Hi, we're going for the framework tender from the joint buying office of the public hospital and school kitchens. They're putting small robot arms on tray packing and need a soft, air-driven gripper whose fingers close round a piece from all sides: rolls, fruit, small loaves, without marking them. Pieces run from 50 mm rolls of 50 g to 100 mm pieces of 600 g. Count the arm's jerks as doubling the weight. It should close within 0.2 s, and the fingers should last 5 million picks. When one wears out, kitchen staff must be able to change it with a hex key.

The arms are small, so keep the gripper under 350 g and within 125 mm of the flange face. At rest it hangs in a rack 150 mm wide. Most arms have the ISO 9409-1-50-4-M6 flange, 63 mm across, but some have the 40-4-M6 or 31.5-4-M5 pattern and the same gripper must go on those too. The kitchens' valve box gives 1 bar to grip, 1.2 at most, and down to -0.5 bar to open, through an M5 fitting. Some sites will later add a suction cup in the middle: give it an M5 thread underneath and its own M5 air line. Whatever touches food must be food grade, and the whole thing gets wiped down every shift.

We'd sell about 300 a year. The tender is scored mostly on price, so it has to cost us under €280 to make. We're a small maker of robot accessories: two people assemble with hand tools, and there's about €20,000 for tooling, enough for one piece and no more. Can you work out a design?

The designer's answer:

## What the grip has to do

The heaviest piece weighs 0.6 × 9.81 = 5.9 N. Doubled for jerks, that is 11.8 N to be carried by friction. I take 0.8 for dry food on silicone, so the fingers together must press with 14.7 N. A 50 g roll needs only 1.0 N of friction, but at the far end of the fingers' travel, where they are weakest.

For the bolts, the worst case is a tipped wrist. With 0.9 kg at 2 g, all placed at the fingertips, the moment is 17.7 N × 0.11 m = 1.9 N m.

## Hinged fingers or bending ones

A piston with hinged, padded fingers would press harder. It also brings pivots and links that collect dough and need wiping every shift. A hollow rubber finger is its own motor, hinge, spring and pad. Pressure lengthens its thin bellows side, the thick gripping side stays short, and it curls inward. Vacuum spreads it and venting lets it spring back. I choose that.

## How many fingers

Near the collar, each finger's chamber has a section of about 145 mm², midway between fold and crest. At 1 bar that gives 15 N, acting about 6.5 mm from the middle of the gripping wall, or about 0.095 N m. A domed 100 mm piece up to 75 mm high can sit with its middle at the fourth rib, 32 mm below the collar, so a blocked finger presses with 0.095 / 0.032 = 3.0 N.

| Fingers | Needed from each | Available | Blades 20 mm wide meet at | Result |
|---|---|---|---|---|
| 4 | 3.7 N | 3.0 N | 20 mm | too weak |
| 5 | 2.9 N | 3.0 N | 28 mm | no margin |
| 6 | 2.5 N | 3.0 N | 35 mm | chosen |
| 8 | 1.8 N | 3.0 N | 48 mm | barely touches a 50 mm roll |

The six stand 60° apart, with their screws 48 mm from the tool axis, and lean 10° outward. The ribs of opposite fingers are then 82 mm apart at the root and 100 mm at the tip. Hung straight, they would be 72 mm apart all the way down, and vacuum would have to do far more of the opening.

## The finger

It is 77 mm long, in silicone of 60 Shore A. The gripping wall is 3.6 mm thick and the bellows crests mostly 1.5 mm, so the back opens first. Seven grooves across the gripping face, 1.6 mm deep, are its hinges; each is followed by a 2 mm rib. The chamber's corners along the gripping wall are R2 to keep the stretch down, which I estimate at 36% at 1 bar.

## Keeping a rubber root in its socket

At 1.2 bar the air pushes on about 282 mm² of spigot: 34 N, trying to blow the finger out at every pick. A plain push fit has only friction against that. Glue would hold, but kitchen staff couldn't change the finger.

So a stainless insert sits inside the root, and an M3 screw from above draws it up. A 2.8 mm ledge in the finger is clamped between the insert's foot and a nose in the socket. The insert's post stops on the socket's roof and leaves 2.2 mm, a squeeze of a fifth. I estimate 110 N of clamping. At 0.15 N m the screw gives about 0.15 / (0.2 × 0.003) = 250 N, enough to reach the stop; several times that would crush the 13 mm² of nylon that the post bears on. A square key keeps the insert from turning.

An O-ring round the spigot holds the finger while the screw is started, and seals as well. The screw crosses the air space, so a bonded seal lies under its head.

## One air supply for six fingers

Air enters an M5 port in the adapter's neck, turns down through a 4 mm riser, crosses an O-ring and fills a ring gallery. Six equal 4 mm ducts lead to the sockets, and three 1.5 mm holes pass through each insert. The chambers hold roughly 36 cm³ together. Through 12.6 mm² of riser that is an air column of 2.9 m, or 14 m/s for 0.2 s, which is modest.

A rear port feeds a separate duct to the central M5 thread. Both of its ends are plugged until a suction cup is fitted. The gripper has no cables; its only hose is the one to the front port.

## Three flange patterns on one disc

The disc is 62 mm across and 5 mm thick, with holes for all three patterns.

- **50 mm circle:** two low-head M6 screws, placed over gaps between arms. A straight driver reaches them from below through a 6 mm way.
- **40 mm circle:** four low-head M6 screws, turned with a stub key. Flutes in the neck leave 0.4 mm round their heads.
- **31.5 mm circle:** two M5 studs, with thin nuts in the neck's recesses.

The M6 × 12 screws reach 12 - 5 = 7 mm into the robot. M6 × 8 would reach 3 mm, about two full turns of thread: too little to keep the gripper on a moving arm. With low heads the longer ones still go in over the star: they take 12 + 4 = 16 mm of the 18.1 mm under the disc, where cap screws would take 18 mm. I limit them to 0.8 N m, because the usual torque would crush the nylon under their heads. That gives 0.8 / (0.2 × 0.006) = 670 N each, and 670 N / 46.4 mm² = 14 MPa under the head. Tipping along the screws' line adds about 1.9 / 0.056 = 34 N to one of them.

## Where the tooling money goes

A €20,000 tool costs €67 a gripper over the first year, whichever piece it makes. On the finger it forms six pieces in food-grade rubber; on the base it forms one, which can be printed. The finger gets it. A milled aluminium base of the same shape would weigh about 100 cm³ × 2.7 = 270 g; with 120 g of fingers and inserts it breaks the mass limit, and its air ways would need cross-drilling and plugs. Sintered nylon carries the curved ducts without a tool.

| Piece | Count | Material | Process | What it asks of the shape |
|---|---|---|---|---|
| Star base | 1 | PA12 | powder printed, sealed, painted | ducts open at both ends, so powder can be blown out |
| Flange adapter | 1 | PA12 | as the base | disc level in the build, for round holes |
| Finger | 6 | silicone | moulded round a core | grooves and ribs run across, along the mould's opening |
| Root insert | 6 | stainless steel 304 | turned, then milled | key cut as four flats on a turned collar |

Bought parts are the screws, bonded seals, O-rings, thread inserts, stainless M5 port bushes and plugs, and the sealant.

## Assembly and changing a finger

1. Blow out, seal, leak-test and paint the nylon pieces; heat-set the inserts and bushes, and plug the suction line.
2. Press a wetted root insert into each finger and roll on its O-ring.
3. Push the fingers into their D-shaped sockets, which accept them one way only, and tighten the screws until the posts stop.
4. Lay two O-rings in the hub and screw on the adapter. A flat on its pilot makes the ducts meet.
5. Bolt the gripper to the robot, fill the neck's recesses and seam and the disc's unused holes with sealant, and connect the air.

To change a finger, staff undo one M3 screw with a 2 mm hex key. Its axis passes 13 mm outside the disc. Spares come with the insert fitted.

## Check against the brief

| Target | Verdict |
|---|---|
| 600 g at 100 mm, weight doubled | Missed for round pieces. To be tested for domed ones up to 75 mm high: 6 × 3.0 × 0.8 = 14 N against 11.8 N, dry. A round one sits about 12 mm lower, where friction gives only 6 × 0.095 / 0.044 × 0.8 = 10 N, so the tips must also curl under it. I can't count on that: round pieces miss the target until the chamber grows. They need 11.8 × 0.044 / (6 × 0.8) = 0.108 N m at 1 bar; with a fifth more, because the friction is a guess, it must give 0.13 N m, and its stretch must be worked out again |
| 50 g roll at 50 mm | To be tested: most of the curl is used up, so little force is left for the 1.0 N of friction. What is left must be worked out along with the larger chamber |
| Opening over 100 mm pieces | To be tested: I expect about 28 mm more at each tip at -0.5 bar |
| No marks on food | To be tested |
| Closes in 0.2 s | To be tested |
| 5 million picks | To be tested; no finger has been cycled |
| Finger change with a hex key | Met for access: one screw, but it must be turned lightly, only until it stops. Open for the nylon under the post: a plain key easily gives four times the 0.15 N m, and (1000 - 110) / 13 = 68 MPa crushes it. The post needs a wider seat, or staff a hex key that slips at 0.15 N m |
| Under 350 g | Met: under 300 g. Base 100, adapter 21, fingers and inserts 120, bought parts just under 30: about 270 g |
| Within 125 mm of the flange | Met: 110 mm at rest, and hardly more as the fingers pass vertical |
| 150 mm rack | Met: 129 mm at rest |
| Three flange patterns | Met in fit, with two screws on the 50 mm pattern and two studs on the 31.5 mm one; strength to be tested, and so is how much of the screws' 670 N remains once the nylon has crept; if too little, the holes need steel sleeves |
| -0.5 to 1.2 bar, M5 | Thread met; tightness to be leak-tested |
| Suction option | Met: own port, duct and thread |
| Food grade, wiped down | Food-grade silicone on the fingers; its certificate, the paint under the hub, which tall pieces can touch, and cleaning are to be tested. Missed at the neck and the disc's unused holes until the sealant is shown to hold: a wipe isn't enough for the bare recesses, seam and holes |
| One tool, €20,000 | One tool only; not costed |
| €280 | Not costed; printed nylon, one tool and bought seals serve it, but the tool, every piece and the assembly hours must be priced before we tender |

The weak spots come from my own choices, and stay open. Greasy or wet pieces get less grip: their friction must be measured, and the larger chamber sized for it. Loss of air drops the load. A moving arm could throw it at someone, so the gripper's instructions allow the arm to work only behind a screen that stops a 600 g piece. The buying office must still be asked whether every kitchen can have one. All fingers move together, and open ones reach well beyond the 129 mm. The robot screws must not get the usual M6 torque. They need threads 7 mm deep, and the depth of each arm's threads must be checked. There is no centring boss. Left bare, the neck's recesses, the open seam under it and the disc's unused holes, eight on the 50 mm pattern, need a brush. The kitchens only wipe, so food-grade silicone sealant must come in the box and fill them all flush once the gripper is on its arm; its hold on the paint has to be tested.

## What can still slip, fly off or stay dirty

The model doesn't have the larger chamber yet, and that holds up the release: it must be there before the finger's tool is cut. Its parts also lack the sealant, and the two further M6 screws, the M5 studs and the thin nuts for the smaller patterns. The screen, the filled neck and holes, and the post's wider seat or the slipping hex key must be there before a gripper works in a kitchen.

design.py (build123d, millimetres) builds the pieces and their assembly, and ends with product, the parts list, where each made piece names the folder of its shop programs. Its other words: bodies: what moves as one, the first standing still; joins: how the copies of a body hold; joints: a tree, each at 0 in the pose drawn; order: each copy with the way it comes from, and how far; show: about six seconds of the product at work; stands: false if it is held, hung or bolted down; mounted: what a wall, door or bench holds; flexes: a piece that bends as the hinge; hosted: borne by the machine named in part_of; part_of: the larger machine; limbs: a latch, tab or flap that bends as part of its piece; carries: the load of its use; yearly: how many are made in a year; spec: the ratings, loads, sizes and flows of such a product; drives: what moves each axis; tools: tool points with their payload.

FILE: design.py
"""Centric pneumatic soft gripper: six silicone bellows fingers under a star base, on an ISO 9409-1 flange adapter."""

import functools
import math

from build123d import *


# Layout: z is the tool axis, the finger port looks toward -y
FINGERS, FIRST_FINGER = 6, -90
FINGER_RADIUS = 48  # tool axis to a finger screw, on its cap
LEAN = 10  # the relaxed fingers lean outward
FLANGE_Z, ADAPTER_H = 109.6, 20
NECK_Z = FLANGE_Z - ADAPTER_H
STAR_Z = NECK_Z - 3.1
CREASE = 14.1  # a finger screw to where the tilted cap meets the level arm
CAP_Z = STAR_Z + CREASE * math.sin(math.radians(LEAN))
ROOT_DEPTH = 11.8  # a cap's top to the finger's lip

# Finger: origin in the lip's plane on the screw's axis, +x toward the bellows; stations count down from the lip
FINGER_L, FINGER_W = 77, 20
FACE_X = -10  # the gripping face
EDGE_R = 0.8
BLADE_T, BLADE_FULL, TIP_R = 4.6, 0.6, 2.2
SPIGOT_L, SPIGOT_W, SPIGOT_R, SPIGOT_H = 18.4, 17.6, 7, 4
LIP_H, LIP_TAPER, LIP_T, LIP_R = 1.8, 1.1, 2, 0.25
STEP_W, STEP_FULL, STEP_END = 19.6, 0.55, 6  # the step reaches past the spigot all round: it is the lower flank of the root ring's groove
COLLAR_IN, COLLAR_OUT, COLLAR_W, COLLAR_FULL, COLLAR_END, COLLAR_R = -10.9, 11.1, 22, 0.3, 11, 0.4
# Station, inner x, outer x, width
COLLAR = [(STEP_END, COLLAR_IN, COLLAR_OUT, COLLAR_W), (7.5, -10.8, 11, 21.8), (9.3, -10.5, 10.1, 21), (COLLAR_END, FACE_X, 8.6, FINGER_W)]
# Folds and crests in turn: station, depth from the gripping face, fullness of the section, tangent above, tangent below
BELLOWS = [
    (COLLAR_END, COLLAR[-1][2] - FACE_X, COLLAR_FULL, 0, 1.2), (13.2, 13.7, 0.1, 1.8, 3.0),
    (17.7, 19.7, 0.2, 4.8, 5.3), (22.4, 13.3, 0.1, 3.1, 3.0),
    (26.8, 19.0, 0.2, 4.7, 5.3), (31.4, 12.7, 0.1, 3.1, 3.0),
    (35.9, 18.0, 0.2, 4.5, 5.2), (40.4, 11.8, 0.1, 3.0, 2.9),
    (44.8, 16.8, 0.2, 4.0, 5.2), (49.4, 10.5, 0.1, 3.0, 2.8),
    (53.4, 15.0, 0.15, 3.7, 3.9), (57.4, 9.1, 0.1, 1.2, 1.6),
    (61.3, 13.0, 0.05, 2.6, 5.4), (FINGER_L - TIP_R, BLADE_T, BLADE_FULL, 13.2, 0),
]
GROOVES, GROOVE_PITCH, FIRST_GROOVE = 7, 8.5, 13.2
GROOVE_STATIONS = [FIRST_GROOVE + k * GROOVE_PITCH for k in range(GROOVES)]
GROOVE_R, GROOVE_DEPTH, GROOVE_FLARE = 2.1, 1.6, 1
RIB_L, RIB_H, RIB_RAKE, RIB_R = 3.9, 2, 0.5, 0.4
RIB_W, RIB_NARROWING = 17.8, 0.2  # the first rib, and how much narrower each next one is
# The ledge at the foot of the mouth is the finger's flange and its seal: the screw clamps it between the insert's foot and the socket's nose
LEDGE_TOP, LEDGE_END, LEDGE_R = 3.6, 6.4, 0.4  # as moulded
LEDGE_SQUEEZE = 0.3  # from each side, a fifth in all: 110 N and 1 MPa on the seal, which stays shut at 1.8 bar and twice the rated moment
THROAT_PLAY, THROAT_R = 0.3, 2  # room for the ledge to bulge toward the insert's key, and the throat's corners

# Root insert: a round post, a square key that can't turn in the socket, and a foot whose cone opens the throat on its way in
POST_D, POST_TOP = 8.5, 1.1
KEY_W, KEY_D, KEY_TOP = 9, 11, 2.1  # across its flats and its turned corners
FOOT_D, FOOT_TIP_D, FOOT_R = 17, 9.2, 0.4  # its rim comes within 1.5 of the socket's four sides, too near for the root to slip past
FOOT_TOP, FOOT_RIM, FOOT_END = LEDGE_END - LEDGE_SQUEEZE, 7.1, 10.4
FOOT_GRIP = 0.3  # how far its rim stretches its groove in the finger
AIR_HOLES, AIR_HOLE_D, AIR_HOLE_PCD = 3, 1.5, 5.5
BREAK, POST_BREAK, POST_R, THREAD_LEAD = 0.3, 0.2, 0.4, 0.2

# Root ring: an O-ring that seals the spigot in its socket and holds the finger there while the screw is started
RING_BORE, RING_CORD, RING_STATION = 17.5, 1, 3.4
RING_GROOVE, RING_GROOVE_R = 0.6, 0.4  # its groove's depth and corners
RING_WAY, RING_LEAD = 0.6, 30  # its way into the socket: the room round the spigot at the entry, and the angle of the lead-in to its band

# The air chamber, in silicone of 60 Shore A: its wall is 1.5 thick on the lobes, which must open, and swells to a hoop of 2 or more
# on the sides of each fold. The finger widens by 0.6 at 1.2 bar and is stable to 2 bar; the round corners stretch by 36% at 1 bar
FLOOR_T, CHAMBER_R, CHAMBER_END_R = 3.6, 2, 1.2  # wall under the gripping face, and the chamber's corners
# Station, depth from the gripping face, fullness, tangent above, tangent below, width
CHAMBER = [
    (7.4, 16.0, 0, 0, 3.5, 10.0), (13.2, 12.2, -0.1, 3.5, 4.7, 14.2),
    (17.7, 18.2, 0, 2.8, 3.2, 16.2), (22.4, 11.8, -0.1, 4.8, 4.6, 14.2),
    (26.8, 17.5, 0, 2.7, 3.1, 16.2), (31.4, 11.2, -0.1, 4.8, 4.5, 14.0),
    (35.9, 16.5, -0.05, 2.5, 3.1, 16.2), (40.4, 10.3, -0.15, 4.8, 4.3, 13.6),
    (44.8, 15.3, -0.05, 2.1, 3.1, 16.0), (49.4, 9.0, -0.2, 4.8, 4.2, 12.6),
    (53.4, 13.5, -0.15, 1.7, 2.7, 15.6), (57.4, 7.6, -0.2, 3.3, 2.8, 10.6),
    (61.3, 11.2, -0.2, 1.3, 0, 14.0),
]

# Star base
CAP_W, CAP_IN, CAP_OUT, CAP_H, CAP_FULL = 26, 12.4, 13, 20.7, 0.35
SHOULDER_R, BLEND_R = 3.3, 1.5  # the S-blend from a cap's side into its arm
ARM_W, ARM_T, CROTCH_R = 20, 15.7, 5.5
TOP_R, BOTTOM_R, KNEE_R = 3, 0.5, 0.8
DRIVER_WAY_D, DRIVER_WAY_BLEND = 6, 8  # the two crotches under the robot screws are drawn in, so that a straight driver passes
NECK_D, SEAM, BOSS_R = 31, 0.5, 3  # the seam stays open, so that the screws clamp the pilot's face on its O-rings
UNDER_Z = STAR_Z - ARM_T
SOCKET_PLAY, LEAD_IN = 0.15, 0.3
LIP_SQUEEZE, LIP_ROOM, LIP_GRIP = 0.3, 0.8, 2.3  # the lip's gland: how much too small its outer wall is, room over the lip, last tight station
NOSE_END = LEDGE_TOP + LEDGE_SQUEEZE  # the gland's inner wall fills the finger's mouth and presses on its ledge
KEY_PLAY = 0.2
PLENUM_D, PLENUM_TOP = AIR_HOLE_PCD + AIR_HOLE_D, 5  # the air way round the screw, and its depth under the cap's top
DUCT_D, SUCTION_D, DUCT_Z, GALLERY_R = 4, 3, STAR_Z - 5.5, 14
GALLERY_W, GALLERY_H, GALLERY_CHAMFER = 4.4, 5.4, 0.5
RISER_Y, DUCT_BEND_R = 7.5, 3  # the two ducts that come down from the neck
PILOT_D, PILOT_H, PILOT_FLAT, PILOT_PLAY = 27.5, 2, 12, 0.3
JOINT_Z = NECK_Z - PILOT_H
ORING_BORE, ORING_CORD, GLAND_D, GLAND_DEPTH = 4, 2.5, 9.6, 2  # squeezed by a fifth

# Flange adapter: ISO 9409-1-50-4-M6. The four holes of ISO 9409-1-40-4-M6 take low-head screws too, which a stub key turns between disc and star;
# the two of ISO 9409-1-31.5-4-M5 take studs, with thin nuts in the recesses
DISC_D, DISC_T, DISC_R = 62, 5, 0.3  # just inside the robot's 63 mm flange
FLANGE_HOLES = [(50, 4, 0, 6.4), (40, 4, 45, 6.4), (31.5, 2, 0, 5.3)]  # circle, count, first angle, hole; opened to ISO 273 fine
ROBOT_SCREW_X = FLANGE_HOLES[0][0] / 2
FLAT_Y, RECESS_X, RECESS_Z, RECESS_R, SLIT_W = 14.7, 10, NECK_Z + 5, 0.5, 5.6
FLUTE_D, FLUTE_BLEND = 10.8, 6  # four shallow, blended flutes in the neck pass the M6 heads of the 40 circle
BOLT_X, BOLT_BORE_D, BOLT_Z = 6, 9.4, NECK_Z + 4
PORT_Z = NECK_Z + 8.5  # M5 x 0.8 ports for push-in fittings
PORT_DEPTH = FLAT_Y - RISER_Y + DUCT_D / 2 + 0.3

# Bought parts
M3, M5, M6 = 3, 5, 6
M3_PITCH, M5_PITCH, M6_PITCH = 0.5, 0.8, 1
M3_CLEAR, M5_CLEAR = 3.4, 5.5
WASHER_D, WASHER_T = 7, 1
WASHER_BORE, WASHER_LIP_D, WASHER_LIP = 5, 3.6, 0.15  # a bonded seal: bores of its steel ring and its rubber lip, which stands out on each face
ROBOT_SCREW_L = 12  # 7 of it in the robot; with its low head it still goes in between disc and star
FINGER_SCREW_L, ADAPTER_SCREW_L = 20, 12
BUSH_D, BUSH_L, BUSH_RIM = 7.1, 5.8, 1
BUSH_HOLE = 6.4  # under its rim a heat-set bush is drawn at its hole's size; its knurl melts 0.35 into the wall
INSERT_D, INSERT_L, INSERT_ROOM = 6, 7, 1
PLUG_L = 5

UP = (Align.CENTER, Align.CENTER, Align.MIN)
DOWN = (Align.CENTER, Align.CENTER, Align.MAX)
CAP = Pos(FINGER_RADIUS, 0, CAP_Z) * Rot(0, -LEAN, 0)  # a cap's top at its screw, on the arm along +x
PORTS = [Pos(0, side * FLAT_Y, PORT_Z) * Rot(-90 * side, 0, 0) for side in (-1, 1)]  # fingers, suction; +z points out
HUB_THREAD = Pos(0, 0, UNDER_Z) * Rot(180, 0, 0)  # M5 for a spacer or suction cup


def finger_place(k, below=0.0):
    """On the screw's axis of finger k, below its cap's top; +x points outward."""
    return Rot(0, 0, FIRST_FINGER + k * 360 / FINGERS) * CAP * Pos(0, 0, -below)


def on_cap(x, z):
    """Radius and height of a point that is given in a cap's own frame."""
    point = (CAP * Pos(x, 0, z)).position
    return point.X, point.Z


def station(s):
    """The plane across a finger, s under its lip."""
    return Plane.XY.offset(-s)


HALF_ELLIPSE = [(0, 1), (0.45, 1), (0.9, 0.77), (1.2, 0.3)]  # control points of one side: outward, across
FADE = [u for u, _ in HALF_ELLIPSE + HALF_ELLIPSE[::-1]]
QUARTER_CIRCLE = [[weight] * 4 for weight in (1, math.sqrt(0.5), 1)]


def d_poles(start, end, width, full):
    """Control points of a D's curved back. full is 0 for a half ellipse, 1 for nearly square."""
    side = [(start + (end - start) * (u + (1 - u) * full * (u > 0)), width / 2 * (v + (1 - v) * full)) for u, v in HALF_ELLIPSE]
    return [(x, -y) for x, y in side] + side[::-1]


def d_section(x0, x1, width, full, corner=EDGE_R):
    """A D: flat at x0, with round corners, and curved out to x1."""
    half, start = width / 2, x0 + corner
    with BuildSketch(mode=Mode.PRIVATE) as section:
        with BuildLine():
            Bezier(*d_poles(start, x1, width, full))
            RadiusArc((start, half), (x0, half - corner), -corner)
            Line((x0, half - corner), (x0, corner - half))
            RadiusArc((x0, corner - half), (start, -half), -corner)
        make_face()
    return section.sketch.face()


def spigot_section(grow=0.0):
    with BuildSketch(mode=Mode.PRIVATE) as section:
        RectangleRounded(SPIGOT_L + 2 * grow, SPIGOT_W + 2 * grow, SPIGOT_R + grow)
    return section.sketch.face()


def step_section(grow=0.0):
    return d_section(-STEP_W / 2 - grow, STEP_W / 2 + grow, STEP_W + 2 * grow, STEP_FULL, EDGE_R + grow)


def collar_section(grow=0.0):
    return d_section(COLLAR_IN - grow, COLLAR_OUT + grow, COLLAR_W + 2 * grow, COLLAR_FULL, EDGE_R + grow)


def flank(upper, lower, row, next_row, fade, weights=None):
    """The face from one row's curve down to the next one's. fade is how much of the rows' tangents each control point takes."""
    s0, down, s1, up = row[0], row[4], next_row[0], next_row[3]
    third = (s1 - s0) / 3
    return Face.make_bezier_surface([
        [(*a, -s0), (*a, -s0 - third - (down - third) * u), (*b, -s1 + third + (up - third) * u), (*b, -s1)]
        for a, b, u in zip(upper, lower, fade)], weights)


def bellows():
    """A body of D section whose back swells and narrows through crests and folds, which fade out on its sides."""
    ends = [station(s) * d_section(FACE_X, FACE_X + depth, FINGER_W, full) for s, depth, full, _, _ in (BELLOWS[0], BELLOWS[-1])]
    flat = [edge for edge in ends[0].edges() if edge.geom_type != GeomType.BEZIER]
    faces = ends + [Face.extrude(edge, (0, 0, BELLOWS[0][0] - BELLOWS[-1][0])) for edge in flat]
    for rows in zip(BELLOWS, BELLOWS[1:]):
        faces.append(flank(*[d_poles(FACE_X + EDGE_R, FACE_X + depth, FINGER_W, full) for _, depth, full, _, _ in rows], *rows, FADE))
    return Solid(Shell(faces)).fix()


def chamber():
    """The room in the bellows: a flat floor, round corners, and a back that follows the lobes."""
    floor = FACE_X + FLOOR_T
    ends = [station(s) * d_section(floor, FACE_X + depth, width, full, CHAMBER_R) for s, depth, full, _, _, width in (CHAMBER[0], CHAMBER[-1])]
    faces = list(ends)
    for rows in zip(CHAMBER, CHAMBER[1:]):
        faces.append(flank(*[d_poles(floor + CHAMBER_R, FACE_X + depth, width, full) for _, depth, full, _, _, width in rows], *rows, FADE))
        for side in (-1, 1):
            corners = [[(floor + CHAMBER_R, side * width / 2), (floor, side * width / 2), (floor, side * (width / 2 - CHAMBER_R))] for *_, width in rows]
            faces.append(flank(*corners, *rows, (0, 0, 0), QUARTER_CIRCLE))
    faces.append(Face(Wire([edge for face in faces for edge in face.edges() if edge.bounding_box().max.X < floor + 0.01])))
    with BuildPart(mode=Mode.PRIVATE) as room:
        extrude(ends[1], CHAMBER_END_R + 0.2, dir=(0, 0, -1))
        fillet(room.faces().sort_by(Axis.Z)[0].edges(), CHAMBER_END_R)
        add(Solid(Shell(faces)).fix())
    return room.part


def rib(width):
    """A grip rib, raked toward the root."""
    with BuildPart(mode=Mode.PRIVATE) as part:
        with BuildSketch(Plane.XZ):
            Polygon((0, -RIB_L / 2), (0, RIB_L / 2), (-RIB_H, RIB_L / 2 + RIB_RAKE), (-RIB_H, RIB_RAKE - RIB_L / 2), align=None)
        extrude(amount=width / 2, both=True)
        fillet(part.edges() - part.faces().sort_by(Axis.X)[-1].edges(), RIB_R)
    return part.part


def hinge_groove():
    """A round groove along y, flared where it runs out at the finger's sides."""
    flare, end = FINGER_W / 2 - GROOVE_FLARE, FINGER_W / 2 + 0.3
    with BuildPart(mode=Mode.PRIVATE) as part:
        with BuildSketch():
            with BuildLine():
                Line((-GROOVE_R, 0), (-GROOVE_R, flare))
                TangentArc((-GROOVE_R, flare), (-GROOVE_R - GROOVE_FLARE, end), tangent=(0, 1))
                Line((-GROOVE_R - GROOVE_FLARE, end), (0, end))
                mirror(about=Plane.XZ)
                Line((0, end), (0, -end))
            make_face()
        revolve(axis=Axis.Y)
    return part.part


def finger_root():
    """The flared collar, the step, and the spigot with its lip and the groove for the root ring."""
    groove_top = 2 * RING_STATION - SPIGOT_H
    with BuildPart(mode=Mode.PRIVATE) as part:
        loft([station(s) * d_section(x0, x1, width, COLLAR_FULL) for s, x0, x1, width in COLLAR])
        fillet(part.faces().sort_by(Axis.Z)[-1].edges(), COLLAR_R)
        extrude(station(SPIGOT_H) * step_section(), STEP_END - SPIGOT_H, dir=(0, 0, -1))
        neck = extrude(station(groove_top) * spigot_section(-RING_GROOVE), SPIGOT_H - groove_top, dir=(0, 0, -1))
        loft([station(0) * spigot_section(-LIP_TAPER), station(LIP_H) * spigot_section(), station(groove_top) * spigot_section()], ruled=True)
        fillet([edge for edge in part.edges().filter_by(Plane.XY) if neck.distance_to(edge) < 0.01], RING_GROOVE_R)
        fillet(part.faces().sort_by(Axis.Z)[-1].edges(), LIP_R)
    return part.part


@functools.cache
def finger_skin():
    """The finger's outside, as a solid."""
    with BuildPart() as skin:
        # Bellows, running out into the blade and its round tip
        add(bellows())
        tip = [(FINGER_L - TIP_R * (1 - math.sin(a)), TIP_R * (1 - math.cos(a))) for a in map(math.radians, range(0, 81, 16))]
        loft([station(s) * d_section(FACE_X + inset, FACE_X + BLADE_T - inset, FINGER_W - 2 * inset, BLADE_FULL, EDGE_R * (1 - inset / TIP_R)) for s, inset in tip])
        add(finger_root())
        # Hinge grooves across the gripping face, and a raked rib after each
        with Locations(*[(FACE_X + GROOVE_DEPTH - GROOVE_R, 0, -s) for s in GROOVE_STATIONS]):
            add(hinge_groove(), mode=Mode.SUBTRACT)
        add([Pos(FACE_X, 0, -s - GROOVE_PITCH / 2) * rib(RIB_W - k * RIB_NARROWING) for k, s in enumerate(GROOVE_STATIONS)])
    return skin.part


def key_section(grow=0.0):
    """The insert's key: a square with turned corners."""
    with BuildSketch(mode=Mode.PRIVATE) as section:
        Circle(KEY_D / 2 + grow)
        Rectangle(KEY_W + 2 * grow, KEY_W + 2 * grow, mode=Mode.INTERSECT)
    return section.sketch.face()


def foot(top, d):
    """The insert's foot, or its groove: a rim from the station top down, and a lead-in cone; all edges are round."""
    with BuildPart(mode=Mode.PRIVATE) as part:
        with BuildSketch(Plane.XZ) as profile:
            Polygon((0, -top), (0, -FOOT_END), (FOOT_TIP_D / 2, -FOOT_END), (d / 2, -FOOT_RIM), (d / 2, -top), align=None)
            fillet(profile.vertices().filter_by(lambda v: v.X > 0), FOOT_R)
        revolve(axis=Axis.Z)
    return part.part


@functools.cache
def finger_room():
    """The finger's inside, as a solid: mouth, throat, groove for the insert's foot, and air chamber."""
    with BuildPart() as room:
        extrude(station(0) * spigot_section(-LIP_T), LEDGE_TOP, dir=(0, 0, -1))
        fillet(room.faces().sort_by(Axis.Z)[0].edges(), LEDGE_R)
        with BuildSketch(station(LEDGE_TOP)) as throat:
            add(key_section(THROAT_PLAY))
            fillet(throat.vertices(), THROAT_R)
        extrude(amount=LEDGE_TOP - LEDGE_END)
        add(foot(LEDGE_END, FOOT_D - 2 * FOOT_GRIP))
        add(chamber())
    return room.part


def make_finger():
    with BuildPart() as finger:
        add(finger_skin())
        add(finger_room(), mode=Mode.SUBTRACT)
    return finger.part


def make_root_insert():
    """Origin on top of the post."""
    with BuildPart() as insert:
        with Locations((0, 0, POST_TOP)):
            add(foot(FOOT_TOP, FOOT_D))
        with Locations(station(KEY_TOP - POST_TOP)):
            Cylinder(KEY_D / 2, FOOT_TOP - KEY_TOP, align=DOWN)
        Cylinder(POST_D / 2, KEY_TOP - POST_TOP, align=DOWN)
        rims = insert.edges().filter_by(GeomType.CIRCLE)
        chamfer([rims.sort_by_distance((d / 2, 0, POST_TOP - s))[0] for d, s in ((POST_D, POST_TOP), (KEY_D, KEY_TOP))], POST_BREAK)
        rims = insert.edges().filter_by(GeomType.CIRCLE)
        fillet([rims.sort_by_distance((d / 2, 0, POST_TOP - s))[0] for d, s in ((POST_D, KEY_TOP), (KEY_D, FOOT_TOP))], POST_R)
        # The key's four flats
        with BuildSketch():
            Circle(FOOT_D)
            Rectangle(KEY_W, KEY_W, mode=Mode.SUBTRACT)
        extrude(amount=POST_TOP - FOOT_TOP, mode=Mode.SUBTRACT)
        CounterSinkHole(M3 / 2, M3 / 2 + THREAD_LEAD, counter_sink_angle=90)
        with PolarLocations(AIR_HOLE_PCD / 2, AIR_HOLES):
            Hole(AIR_HOLE_D / 2)
    return insert.part


def make_root_ring():
    """An O-ring, as it lies stretched in the spigot's groove."""
    path = spigot_section(RING_CORD / 2 - RING_GROOVE).wire()
    with BuildPart() as ring:
        with BuildSketch(Plane(path @ 0, z_dir=path % 0)):
            Circle(RING_CORD / 2)
        sweep(path=path)
    return ring.part


def cap_with_arm(start):
    """One tilted cap and its arm from the radius start outward, along +x."""
    turn = math.acos(1 - (CAP_W - ARM_W) / 2 / (SHOULDER_R + BLEND_R))
    shoulder = (SHOULDER_R * math.sin(turn) - CAP_IN, CAP_W / 2)
    waist = (-CAP_IN, CAP_W / 2 - SHOULDER_R * (1 - math.cos(turn)))
    arm = (-CAP_IN - BLEND_R * math.sin(turn), ARM_W / 2)
    with BuildPart() as head:
        # In plan
        with BuildSketch(Plane(CAP).offset(CAP_H / 2)):
            with BuildLine():
                RadiusArc(shoulder, waist, -SHOULDER_R)
                RadiusArc(waist, arm, BLEND_R)
                Polyline(arm, (-FINGER_RADIUS, ARM_W / 2), (-FINGER_RADIUS, 0))
                mirror(about=Plane.XZ)
                Bezier(*d_poles(shoulder[0], CAP_OUT, CAP_W, CAP_FULL))
            make_face()
        extrude(amount=-2 * CAP_H)
        # From the side
        with BuildSketch(Plane.XZ) as side:
            back = 0.2 - CAP_IN
            knee = on_cap(back, (UNDER_Z - on_cap(back, 0)[1]) / math.cos(math.radians(LEAN)))
            heel, crease = on_cap(back, -CAP_H), on_cap(-CREASE, 0)
            Polygon((start, UNDER_Z), knee, heel, on_cap(2 * CAP_OUT, -CAP_H), on_cap(2 * CAP_OUT, 0), crease, (start, STAR_Z), align=None)
            fillet([side.vertices().sort_by_distance(point)[0] for point in (knee, heel, crease)], KNEE_R)
        extrude(amount=CAP_W, both=True, mode=Mode.INTERSECT)
    return head.part


def socket():
    """The room for a finger's root, in the finger's frame, with the air way and screw hole over it."""
    mouth = CAP_H - ROOT_DEPTH
    band_end = SPIGOT_H - LEAD_IN / math.tan(math.radians(RING_LEAD))
    with BuildPart() as room:
        loft([station(s) * collar_section(SOCKET_PLAY + grow) for s, grow in ((STEP_END, 0), (mouth - LEAD_IN, 0), (mouth + LEAD_IN, 2 * LEAD_IN))], ruled=True)
        extrude(station(SPIGOT_H) * step_section(SOCKET_PLAY), STEP_END - SPIGOT_H, dir=(0, 0, -1))
        # The gland grips the lip, with room over it for the rubber that the clamp displaces; the root ring seals in the band below
        gland = ((-LIP_ROOM, -LIP_SQUEEZE), (LIP_GRIP, -LIP_SQUEEZE), (RING_STATION - RING_CORD / 2, SOCKET_PLAY), (band_end, SOCKET_PLAY))
        # The ring passes the step's pocket freely, and a lead-in squeezes it into the band
        ring_way = ((SPIGOT_H, SOCKET_PLAY + LEAD_IN), (STEP_END, RING_WAY))
        loft([station(s) * spigot_section(grow) for s, grow in gland + ring_way], ruled=True)
        nose = ((-LIP_ROOM, 0), (NOSE_END - LEAD_IN, 0), (NOSE_END, -LEAD_IN))
        loft([station(s) * spigot_section(grow - LIP_T) for s, grow in nose], ruled=True, mode=Mode.SUBTRACT)
        # The key's pocket; the post's rim stops on its roof, which sets the ledge's squeeze
        pocket = ((POST_TOP, 0), (NOSE_END - LEAD_IN, 0), (NOSE_END, LEAD_IN))
        loft([station(s) * key_section(KEY_PLAY + grow) for s, grow in pocket], ruled=True)
        # Air way over the post's holes, and the screw's hole, whose bevel stays inside the sealing washer's lip
        with Locations(station(POST_TOP)):
            Cylinder(PLENUM_D / 2, POST_TOP + ROOT_DEPTH - PLENUM_TOP, align=UP)
            Cylinder(M3_CLEAR / 2, CAP_H, align=UP)
        with Locations(station(-ROOT_DEPTH)):
            Cone(M3_CLEAR / 2, WASHER_LIP_D / 2, (WASHER_LIP_D - M3_CLEAR) / 2, align=DOWN)
    return room.part


def bush_hole():
    """The hole for a port bush, with room under it for the melt."""
    with BuildPart() as hole:
        Cylinder(BUSH_D / 2, BUSH_RIM, align=DOWN)
        Cylinder(BUSH_HOLE / 2, BUSH_L + INSERT_ROOM, align=DOWN)
    return hole.part


def pilot_section(grow=0.0):
    """The adapter's pilot; its flat lets the ducts meet one way only."""
    with BuildSketch(mode=Mode.PRIVATE) as section:
        Circle(PILOT_D / 2 + grow)
        split(bisect_by=Plane.YZ.offset(PILOT_FLAT + grow), keep=Keep.BOTTOM)
    return section.sketch.face()


def make_star_base():
    hub = ARM_W + 1.5 * CROTCH_R
    with BuildPart() as base:
        # Hub, arms and caps
        with BuildSketch(Plane.XY.offset(UNDER_Z)) as star:
            with PolarLocations(hub / 2, FINGERS, FIRST_FINGER):
                Rectangle(hub, ARM_W)
            fillet(star.vertices().filter_by(lambda v: math.hypot(v.X, v.Y) < hub and abs(v.Y) > 1), CROTCH_R)
            fillet(star.vertices().filter_by(lambda v: abs(v.Y) < 1), ROBOT_SCREW_X / 2 - ARM_W / 2)
            with Locations((-ROBOT_SCREW_X, 0), (ROBOT_SCREW_X, 0)):
                Circle(DRIVER_WAY_D / 2, mode=Mode.SUBTRACT)
            fillet(star.vertices().filter_by(lambda v: ROBOT_SCREW_X < abs(v.X) < hub and 1 < abs(v.Y) < DRIVER_WAY_D / 2), DRIVER_WAY_BLEND)
        extrude(amount=ARM_T)
        with PolarLocations(0, FINGERS, FIRST_FINGER):
            add(cap_with_arm(hub))
        # The top and bottom edges are rounded all round the star
        for z, radius in ((STAR_Z, TOP_R), (UNDER_Z, BOTTOM_R)):
            fillet(base.edges().sort_by_distance((ARM_W + CROTCH_R, 0, z))[0], radius)
        # Boss under the neck, with the seat of the adapter's pilot
        with BuildSketch(Plane.XZ):
            with BuildLine():
                toe, top = (NECK_D / 2 + BOSS_R, STAR_Z), (NECK_D / 2, NECK_Z - SEAM)
                Polyline(top, (0, NECK_Z - SEAM), (0, STAR_Z), toe)
                TangentArc(toe, top, tangent=(-1, 0))
            make_face()
        revolve(axis=Axis.Z)
        extrude(Plane.XY.offset(JOINT_Z) * pilot_section(PILOT_PLAY), PILOT_H, dir=(0, 0, 1), mode=Mode.SUBTRACT)
        chamfer(base.faces().sort_by(Axis.Z).filter_by(Plane.XY)[-1].inner_wires()[0].edges(), LEAD_IN)
        # Finger sockets
        with Locations(*[finger_place(k, ROOT_DEPTH) for k in range(FINGERS)]):
            add(socket(), mode=Mode.SUBTRACT)
        # Finger air: a ring gallery and six equal ducts
        with BuildSketch(Plane.XZ) as gallery:
            with Locations((GALLERY_R, DUCT_Z)):
                Rectangle(GALLERY_W, GALLERY_H)
            chamfer(gallery.vertices(), GALLERY_CHAMFER)
        revolve(axis=Axis.Z, mode=Mode.SUBTRACT)
        with Locations((0, 0, DUCT_Z)):
            with PolarLocations(GALLERY_R, FINGERS, FIRST_FINGER):
                with Locations(Rot(0, 90, 0)):
                    Cylinder(DUCT_D / 2, FINGER_RADIUS - GALLERY_R, align=UP, mode=Mode.SUBTRACT)
        # Its feed from the front riser, and the suction duct from the rear riser to the hub's thread
        between = Vector(GALLERY_R, 0, DUCT_Z).rotate(Axis.Z, FIRST_FINGER + 180 / FINGERS)
        feed = [(0, -RISER_Y, NECK_Z), (0, -RISER_Y, DUCT_Z), between]
        suction = [(0, RISER_Y, NECK_Z), (0, RISER_Y, DUCT_Z), (0, 0, DUCT_Z), (0, 0, UNDER_Z)]
        for points, bore in ((feed, DUCT_D), (suction, SUCTION_D)):
            with BuildLine() as duct:
                FilletPolyline(*points, radius=DUCT_BEND_R)
            with BuildSketch(Plane(points[0])):
                Circle(bore / 2)
            sweep(path=duct.wire(), mode=Mode.SUBTRACT)
        # O-ring glands, and holes for the heat-set inserts
        with Locations((0, -RISER_Y, JOINT_Z), (0, RISER_Y, JOINT_Z)):
            Hole(GLAND_D / 2, GLAND_DEPTH)
        with Locations(Pos(-BOLT_X, 0, JOINT_Z), Pos(BOLT_X, 0, JOINT_Z)):
            CounterSinkHole(INSERT_D / 2, INSERT_D / 2 + LEAD_IN, INSERT_L + INSERT_ROOM, 90)
        with Locations(HUB_THREAD):
            add(bush_hole(), mode=Mode.SUBTRACT)
    return base.part


def make_flange_adapter():
    under = FLANGE_Z - DISC_T
    with BuildPart() as adapter:
        # Neck, with a flute under each hole of the 40 circle, a flat for each port and a recess on each side
        with BuildSketch(Plane.XY.offset(NECK_Z)) as neck:
            Circle(NECK_D / 2)
            circle, count, angle, _ = FLANGE_HOLES[1]
            with PolarLocations(circle / 2, count, angle):
                Circle(FLUTE_D / 2, mode=Mode.SUBTRACT)
            fillet(neck.vertices().filter_by(lambda v: abs(v.Y) > 1), FLUTE_BLEND)
            Rectangle(DISC_D, 2 * FLAT_Y, mode=Mode.INTERSECT)
        extrude(amount=under - NECK_Z)
        chamfer(adapter.faces().sort_by(Axis.Z)[0].edges(), BREAK)
        with BuildSketch(Plane.XZ):
            with Locations(*[(side * (RECESS_X + NECK_D / 2), RECESS_Z + ADAPTER_H / 2) for side in (-1, 1)]):
                RectangleRounded(NECK_D, ADAPTER_H, RECESS_R)
        extrude(amount=NECK_D, both=True, mode=Mode.SUBTRACT)
        fillet(adapter.edges().filter_by(GeomType.CIRCLE).filter_by_position(Axis.Z, RECESS_Z - 0.1, RECESS_Z + 0.1), DISC_R)
        # Disc and its bolt circles
        with Locations((0, 0, under)):
            Cylinder(DISC_D / 2, DISC_T, align=UP)
        fillet(adapter.edges().filter_by(GeomType.CIRCLE).group_by(SortBy.RADIUS)[-1], DISC_R)
        with Locations((0, 0, FLANGE_Z)):
            for circle, count, angle, hole in FLANGE_HOLES:
                with PolarLocations(circle / 2, count, angle):
                    Cylinder(hole / 2, DISC_T, align=DOWN, mode=Mode.SUBTRACT)
        # Pilot
        extrude(Plane.XY.offset(JOINT_Z) * pilot_section(), PILOT_H, dir=(0, 0, 1))
        chamfer(adapter.faces().sort_by(Axis.Z)[0].edges(), LEAD_IN)
        # Counterbores for the adapter screws; each opens into its recess by a slit
        with Locations((-BOLT_X, 0, FLANGE_Z), (BOLT_X, 0, FLANGE_Z)):
            CounterBoreHole(M5_CLEAR / 2, BOLT_BORE_D / 2, FLANGE_Z - BOLT_Z)
        with Locations((-RECESS_X, 0, RECESS_Z), (RECESS_X, 0, RECESS_Z)):
            Box(RECESS_X - BOLT_X, SLIT_W, under - RECESS_Z, align=UP, mode=Mode.SUBTRACT)
        # Ports, each turning down into its riser
        with Locations(*PORTS):
            add(bush_hole(), mode=Mode.SUBTRACT)
            Cylinder(M5 / 2, PORT_DEPTH, align=DOWN, mode=Mode.SUBTRACT)
        with Locations((0, -RISER_Y, PORT_Z), (0, RISER_Y, PORT_Z)):
            Cylinder(DUCT_D / 2, PORT_Z - JOINT_Z, align=DOWN, mode=Mode.SUBTRACT)
    return adapter.part


def socket_screw(d, length, head_d, head_h, key):
    """A screw with a cylindrical head and a hexagon socket; origin under the head."""
    with BuildPart() as screw:
        Cylinder(head_d / 2, head_h, align=UP)
        Cylinder(d / 2, length, align=DOWN)
        chamfer(screw.faces().sort_by(Axis.Z)[0].edges(), 0.12 * d)
        chamfer(screw.faces().sort_by(Axis.Z)[-1].edges(), 0.08 * d)
        with BuildSketch(Plane.XY.offset(head_h)):
            RegularPolygon(key / 2, 6, major_radius=False)
        extrude(amount=-0.6 * head_h, mode=Mode.SUBTRACT)
    return screw.part


def sleeve(bore, outside, height, align=UP):
    with BuildPart() as part:
        Cylinder(outside / 2, height, align=align)
        Cylinder(bore / 2, height, align=align, mode=Mode.SUBTRACT)
    return part.part


def make_finger_screw():
    """ISO 7380 M3."""
    head_d, head_h, rim, crown_d, key = 5.7, 1.65, 0.25, 2.6, 2
    with BuildPart() as screw:
        with BuildSketch(Plane.XZ):
            with BuildLine():
                Polyline((crown_d / 2, head_h), (0, head_h), (0, -FINGER_SCREW_L), (M3 / 2 - BREAK, -FINGER_SCREW_L),
                         (M3 / 2, BREAK - FINGER_SCREW_L), (M3 / 2, 0), (head_d / 2, 0), (head_d / 2, rim))
                RadiusArc((head_d / 2, rim), (crown_d / 2, head_h), -head_d / 2)
            make_face()
        revolve(axis=Axis.Z)
        with BuildSketch(Plane.XY.offset(head_h)):
            RegularPolygon(key / 2, 6, major_radius=False)
        extrude(amount=-1.1, mode=Mode.SUBTRACT)
    return screw.part


def make_adapter_screw():
    """ISO 4762 M5."""
    return socket_screw(M5, ADAPTER_SCREW_L, 8.5, 5, 4)


def make_robot_screw():
    """DIN 7984 M6, low head."""
    return socket_screw(M6, ROBOT_SCREW_L, 10, 4, 4)


def make_blanking_plug():
    """ISO 4026 M5; origin in its top face."""
    with BuildPart() as plug:
        Cylinder(M5 / 2, PLUG_L, align=DOWN)
        chamfer(plug.faces().sort_by(Axis.Z)[0].edges(), 0.12 * M5)
        with BuildSketch():
            RegularPolygon(2.5 / 2, 6, major_radius=False)
        extrude(amount=-2, mode=Mode.SUBTRACT)
    return plug.part


def make_sealing_washer():
    """The steel ring of a bonded seal."""
    return sleeve(WASHER_BORE, WASHER_D, WASHER_T)


def make_sealing_washer_lip():
    """Its rubber lip, drawn free, with the thin web that centres it and holds it on the screw."""
    steel, bore, middle = WASHER_BORE / 2, WASHER_LIP_D / 2, WASHER_T / 2
    half = [(steel, middle), ((steel + bore) / 2, middle + WASHER_LIP), (bore + WASHER_LIP, middle + WASHER_LIP), (bore, WASHER_T / 10), (M3 / 2, WASHER_T / 10)]
    with BuildPart() as lip:
        with BuildSketch(Plane.XZ):
            Polygon(*[(r, middle + z) for r, z in half], *[(r, middle - z) for r, z in half[::-1]], align=None)
        revolve(axis=Axis.Z)
    return lip.part


def make_thread_insert():
    return sleeve(M5, INSERT_D, INSERT_L, DOWN)


def make_port_bush():
    with BuildPart() as bush:
        Cylinder(BUSH_D / 2, BUSH_RIM, align=DOWN)
        Cylinder(BUSH_HOLE / 2, BUSH_L, align=DOWN)
        Hole(M5 / 2)
        chamfer(bush.faces().sort_by(Axis.Z)[-1].inner_wires()[0].edges(), 0.2)
    return bush.part


def make_o_ring():
    with BuildPart() as o_ring:
        Torus((ORING_BORE + ORING_CORD) / 2, ORING_CORD / 2)
    return o_ring.part


if __name__ == "__main__":
    finger, root_insert, root_ring = make_finger(), make_root_insert(), make_root_ring()
    finger_screw, sealing_washer, sealing_washer_lip = make_finger_screw(), make_sealing_washer(), make_sealing_washer_lip()
    adapter_screw, robot_screw, thread_insert = make_adapter_screw(), make_robot_screw(), make_thread_insert()
    port_bush, blanking_plug, o_ring = make_port_bush(), make_blanking_plug(), make_o_ring()
    assembly = Compound(children=[
        Location() * make_star_base(),  # Star base-1
        Location() * make_flange_adapter(),  # Flange adapter-1
        *[finger_place(k, ROOT_DEPTH) * finger for k in range(FINGERS)],  # Finger
        *[finger_place(k, ROOT_DEPTH + POST_TOP) * root_insert for k in range(FINGERS)],  # Root insert
        *[finger_place(k, ROOT_DEPTH + RING_STATION) * root_ring for k in range(FINGERS)],  # Root ring
        *[finger_place(k) * sealing_washer for k in range(FINGERS)],  # Sealing washer
        *[finger_place(k) * sealing_washer_lip for k in range(FINGERS)],  # Sealing washer lip
        *[finger_place(k, -WASHER_T) * finger_screw for k in range(FINGERS)],  # Finger screw
        *[Pos(x, 0, JOINT_Z) * thread_insert for x in (-BOLT_X, BOLT_X)],  # Thread insert
        *[Pos(x, 0, BOLT_Z) * adapter_screw for x in (-BOLT_X, BOLT_X)],  # Adapter screw
        *[Pos(0, y, JOINT_Z - GLAND_DEPTH / 2) * o_ring for y in (-RISER_Y, RISER_Y)],  # O-ring
        *[place * port_bush for place in (*PORTS, HUB_THREAD)],  # Port bush
        *[place * blanking_plug for place in (PORTS[1], HUB_THREAD)],  # Blanking plug
        *[Pos(side * ROBOT_SCREW_X, 0, FLANGE_Z - DISC_T) * Rot(180, 0, 0) * robot_screw for side in (-1, 1)],  # Robot screw
    ])

# A finger's root is fast in its cap and the rest bends all along; its curl, plus inward, is gathered at the collar and at the middle fold
BENDS = {"root": (COLLAR_END, -3, [-55, 25]), "tip": (BELLOWS[7][0], -4.5, [-25, 40])}  # station, x, range
FINGER_MOMENT = 0.095  # N m about the collar
WORKING_BAR, MOST_BAR, PAYLOAD_KG, FINGER_KG = 1, 1.2, 0.6, 0.15
EACH = range(1, FINGERS + 1)
BONDED_SEAL = f"bonded seal M3, {WASHER_LIP_D} x {WASHER_D} x {WASHER_T}, self-centring, stainless and EPDM"


def in_finger(n, x, s):
    """A point in the middle plane of Finger-n, at station s."""
    return list((finger_place(n - 1, ROOT_DEPTH + s) * Pos(x, 0, 0)).position)


def along(n, way):
    """The direction of the screw of Finger-n: 1 up, -1 down."""
    return list(Plane(finger_place(n - 1)).z_dir * way)


def bend(n, where):
    s, x, span = BENDS[where]
    return {"at": in_finger(n, x, s), "axis": list(Plane(finger_place(n - 1)).y_dir), "range": span}


def curl(root, tip):
    """All fingers share one air channel and move together."""
    return {name: angle for n in EACH for name, angle in ((f"finger {n}", root), (f"tip {n}", tip))}


product = {
    "name": "Six-finger centric pneumatic soft gripper",
    "yearly": 300,
    "pieces": {
        "Star base": {"folder": "star_base", "material": "PA12", "finish": "#6f6f6b gloss paint"},
        "Flange adapter": {"folder": "flange_adapter", "material": "PA12", "finish": "#6f6f6b gloss paint"},
        "Finger": {"folder": "finger", "material": "silicone", "finish": "#236182 rubber"},
        "Root insert": {"folder": "root_insert", "material": "stainless steel 304", "finish": "stainless steel",
                        "threads": [{"male": False, "d": M3, "pitch": M3_PITCH, "from": [0, 0, 0], "to": [0, 0, POST_TOP - FOOT_END]}]},
        "Root ring": {"bought": f"O-ring {RING_BORE} x {RING_CORD}, grey silicone, 70 Shore A", "material": "silicone", "finish": "#8c8c88 rubber"},
        # Finger screws are tightened dry to 0.15 N m, until the post stops; the squeezed ledge keeps them taut when the nylon settles.
        # Adapter screws take 0.5 N m and thread locker, the plugs thread sealant
        "Finger screw": {"bought": f"ISO7380 M3x{FINGER_SCREW_L}", "material": "stainless steel 304", "finish": "stainless steel"},
        "Sealing washer": {"bought": BONDED_SEAL, "material": "stainless steel 304", "finish": "stainless steel"},
        "Sealing washer lip": {"bought": BONDED_SEAL, "material": "rubber EPDM", "finish": "black rubber"},
        "Adapter screw": {"bought": f"ISO4762 M5x{ADAPTER_SCREW_L}", "material": "stainless steel 304", "finish": "stainless steel"},
        "Thread insert": {"bought": f"INSERT M5x{INSERT_L}"},
        "O-ring": {"bought": f"ORING {ORING_BORE}x{ORING_CORD}", "material": "rubber EPDM"},
        "Port bush": {"bought": f"knurled heat-set insert M5, {BUSH_D} x {BUSH_L}, stainless", "material": "stainless steel 303", "finish": "stainless steel",
                      "threads": [{"male": False, "d": M5, "pitch": M5_PITCH, "from": [0, 0, 0], "to": [0, 0, -BUSH_L]}]},
        "Blanking plug": {"bought": f"ISO4026 M5x{PLUG_L}", "material": "stainless steel 304", "finish": "stainless steel"},
        "Robot screw": {"bought": f"low head socket screw DIN 7984 M6x{ROBOT_SCREW_L}, stainless", "material": "stainless steel 304", "finish": "stainless steel", "hosted": True,
                        "threads": [{"male": True, "d": M6, "pitch": M6_PITCH, "from": [0, 0, 0], "to": [0, 0, -ROBOT_SCREW_L]}]},
    },
    "bodies": {"base": ["Star base-1"], **{f"bellows {n}": [f"Finger-{n}"] for n in EACH}},
    "joins": [
        *[[f"Thread insert-{n}", "Star base-1", "press"] for n in (1, 2)],
        *[[f"Port bush-{n}", "Flange adapter-1", "press"] for n in (1, 2)],
        ["Port bush-3", "Star base-1", "press"],
    ],
    # Pressure, not a stop, ends the curl; when all close together, the six blades meet before the range's end
    "joints": [{"name": f"finger {n}", "type": "hinge", "on": "base", "moves": f"bellows {n}", "flexes": f"Finger-{n}", **bend(n, "root")} for n in EACH],
    "limbs": [{"name": f"tip {n}", "of": f"Finger-{n}", "box": [[-FINGER_W, -FINGER_W, -FINGER_L - 1], [FINGER_W, FINGER_W, -BENDS["tip"][0]]], **bend(n, "tip")} for n in EACH],
    # Supply: air at -0.5 to 1 bar (1.2 at most) from the valve box, which is a cabinet of its own; the gripper has nothing electric.
    # Fingers: front port, riser, O-ring, gallery, six ducts, three holes in each insert, the finger's chamber.
    # Suction cup (an option): rear port, riser, O-ring, duct, the hub's thread; both ends are plugged.
    # The finger's own chamber is its actuator, and the insert is its fixed end; one valve works all six, never one alone
    "drives": [{"joint": f"finger {n}", "by": [f"Root insert-{n}", f"Finger-{n}"], "rated": FINGER_MOMENT,
                "peak": FINGER_MOMENT * MOST_BAR / WORKING_BAR, "speed": 500} for n in EACH],
    "tools": [{"on": "Star base-1", "at": [0, 0, UNDER_Z - FINGER_L / 2], "payload_kg": PAYLOAD_KG},
              *[{"on": f"Finger-{n}", "at": in_finger(n, FACE_X - RIB_H, GROOVE_STATIONS[3] + GROOVE_PITCH / 2), "payload_kg": FINGER_KG} for n in EACH]],
    "order": [
        # The sealing washers grip their threads, and go in with them
        *[{"group": f"screw set {n}", "steps": [{"put": [f"Finger screw-{n}"]}, {"put": [f"Sealing washer-{n}", f"Sealing washer lip-{n}"], "from": along(n, -1), "travel": 25}]} for n in EACH],
        {"group": "adapter", "steps": [
            {"put": ["Flange adapter-1"]},
            {"put": ["Port bush-1"], "from": [0, -1, 0], "travel": 25},
            {"put": ["Port bush-2"], "from": [0, 1, 0], "travel": 25},
            {"put": ["Blanking plug-1"], "from": [0, 1, 0], "travel": 25},
        ]},
        # The finger stands on its collar's flare in a nest; the insert is wetted and pressed in on a mandrel in its thread, its key square to the throat
        *[{"group": f"finger set {n}", "steps": [
            {"put": [f"Finger-{n}"]},
            {"put": [f"Root insert-{n}"], "from": along(n, 1), "travel": 12},
            {"put": [f"Root ring-{n}"], "from": along(n, 1), "travel": 8},
        ]} for n in EACH],
        {"put": ["Star base-1"]},
        {"put": ["Thread insert-1", "Thread insert-2"], "from": [0, 0, 1], "travel": 15},
        {"put": ["Port bush-3"], "from": [0, 0, -1], "travel": 15},
        {"put": ["Blanking plug-2"], "from": [0, 0, -1], "travel": 15},
        *[step for n in EACH for step in (
            {"put": [f"@finger set {n}"], "from": along(n, -1), "travel": 15},
            {"put": [f"@screw set {n}"], "from": along(n, 1), "travel": 25})],
        {"put": ["O-ring-1", "O-ring-2"], "from": [0, 0, 1], "travel": 10},
        {"put": ["@adapter"], "from": [0, 0, 1], "travel": 15},
        {"put": ["Adapter screw-1", "Adapter screw-2"], "from": [0, 0, 1], "travel": 35},
        # At the robot: each screw comes in from the side under the disc, and a straight driver turns it from below, through its crotch
        *[{"put": [f"Robot screw-{n}"], "path": [[0, 0, -ROBOT_SCREW_L - 1], [side * FINGER_RADIUS, 0, 0]]} for n, side in ((1, -1), (2, 1))],
    ],
    "show": [
        {"move": curl(-17, -25), "seconds": 1.3},  # vacuum spreads the fingers over the goods
        {"move": curl(16, 27), "seconds": 1.2},  # pressure closes them
        {"move": curl(16, 27), "seconds": 0.8},
        {"move": curl(-10, -12), "seconds": 0.9},  # a short vacuum lets go
        {"move": curl(9, 16), "seconds": 0.9},  # a larger piece
        {"move": curl(0, 0), "seconds": 0.9},  # vented
    ],
    "carries": [{"on": [f"Finger-{n}" for n in EACH], "newtons": 9.81 * PAYLOAD_KG}],
    "stands": False,
    "mounted": ["Flange adapter-1"],
    "part_of": "robot arm",
    "spec": {
        "grams": 300,
        "mates": [["Flange adapter-1", "PCD 50"], ["Port bush-1", "M5"]],
        "loads": [{"in": f"Finger-{n}", "bar": MOST_BAR} for n in EACH] + [{"in": "Star base-1", "bar": MOST_BAR}],
        # The air doesn't leave: each flow ends in a finger's closed chamber, and is vented the way it came
        "flows": [{"of": "air", "bar": WORKING_BAR, "in": [0, 1 - FLAT_Y, PORT_Z], "out": in_finger(n, -3, FINGER_L / 2), "bore": AIR_HOLE_D} for n in EACH],
    },
}
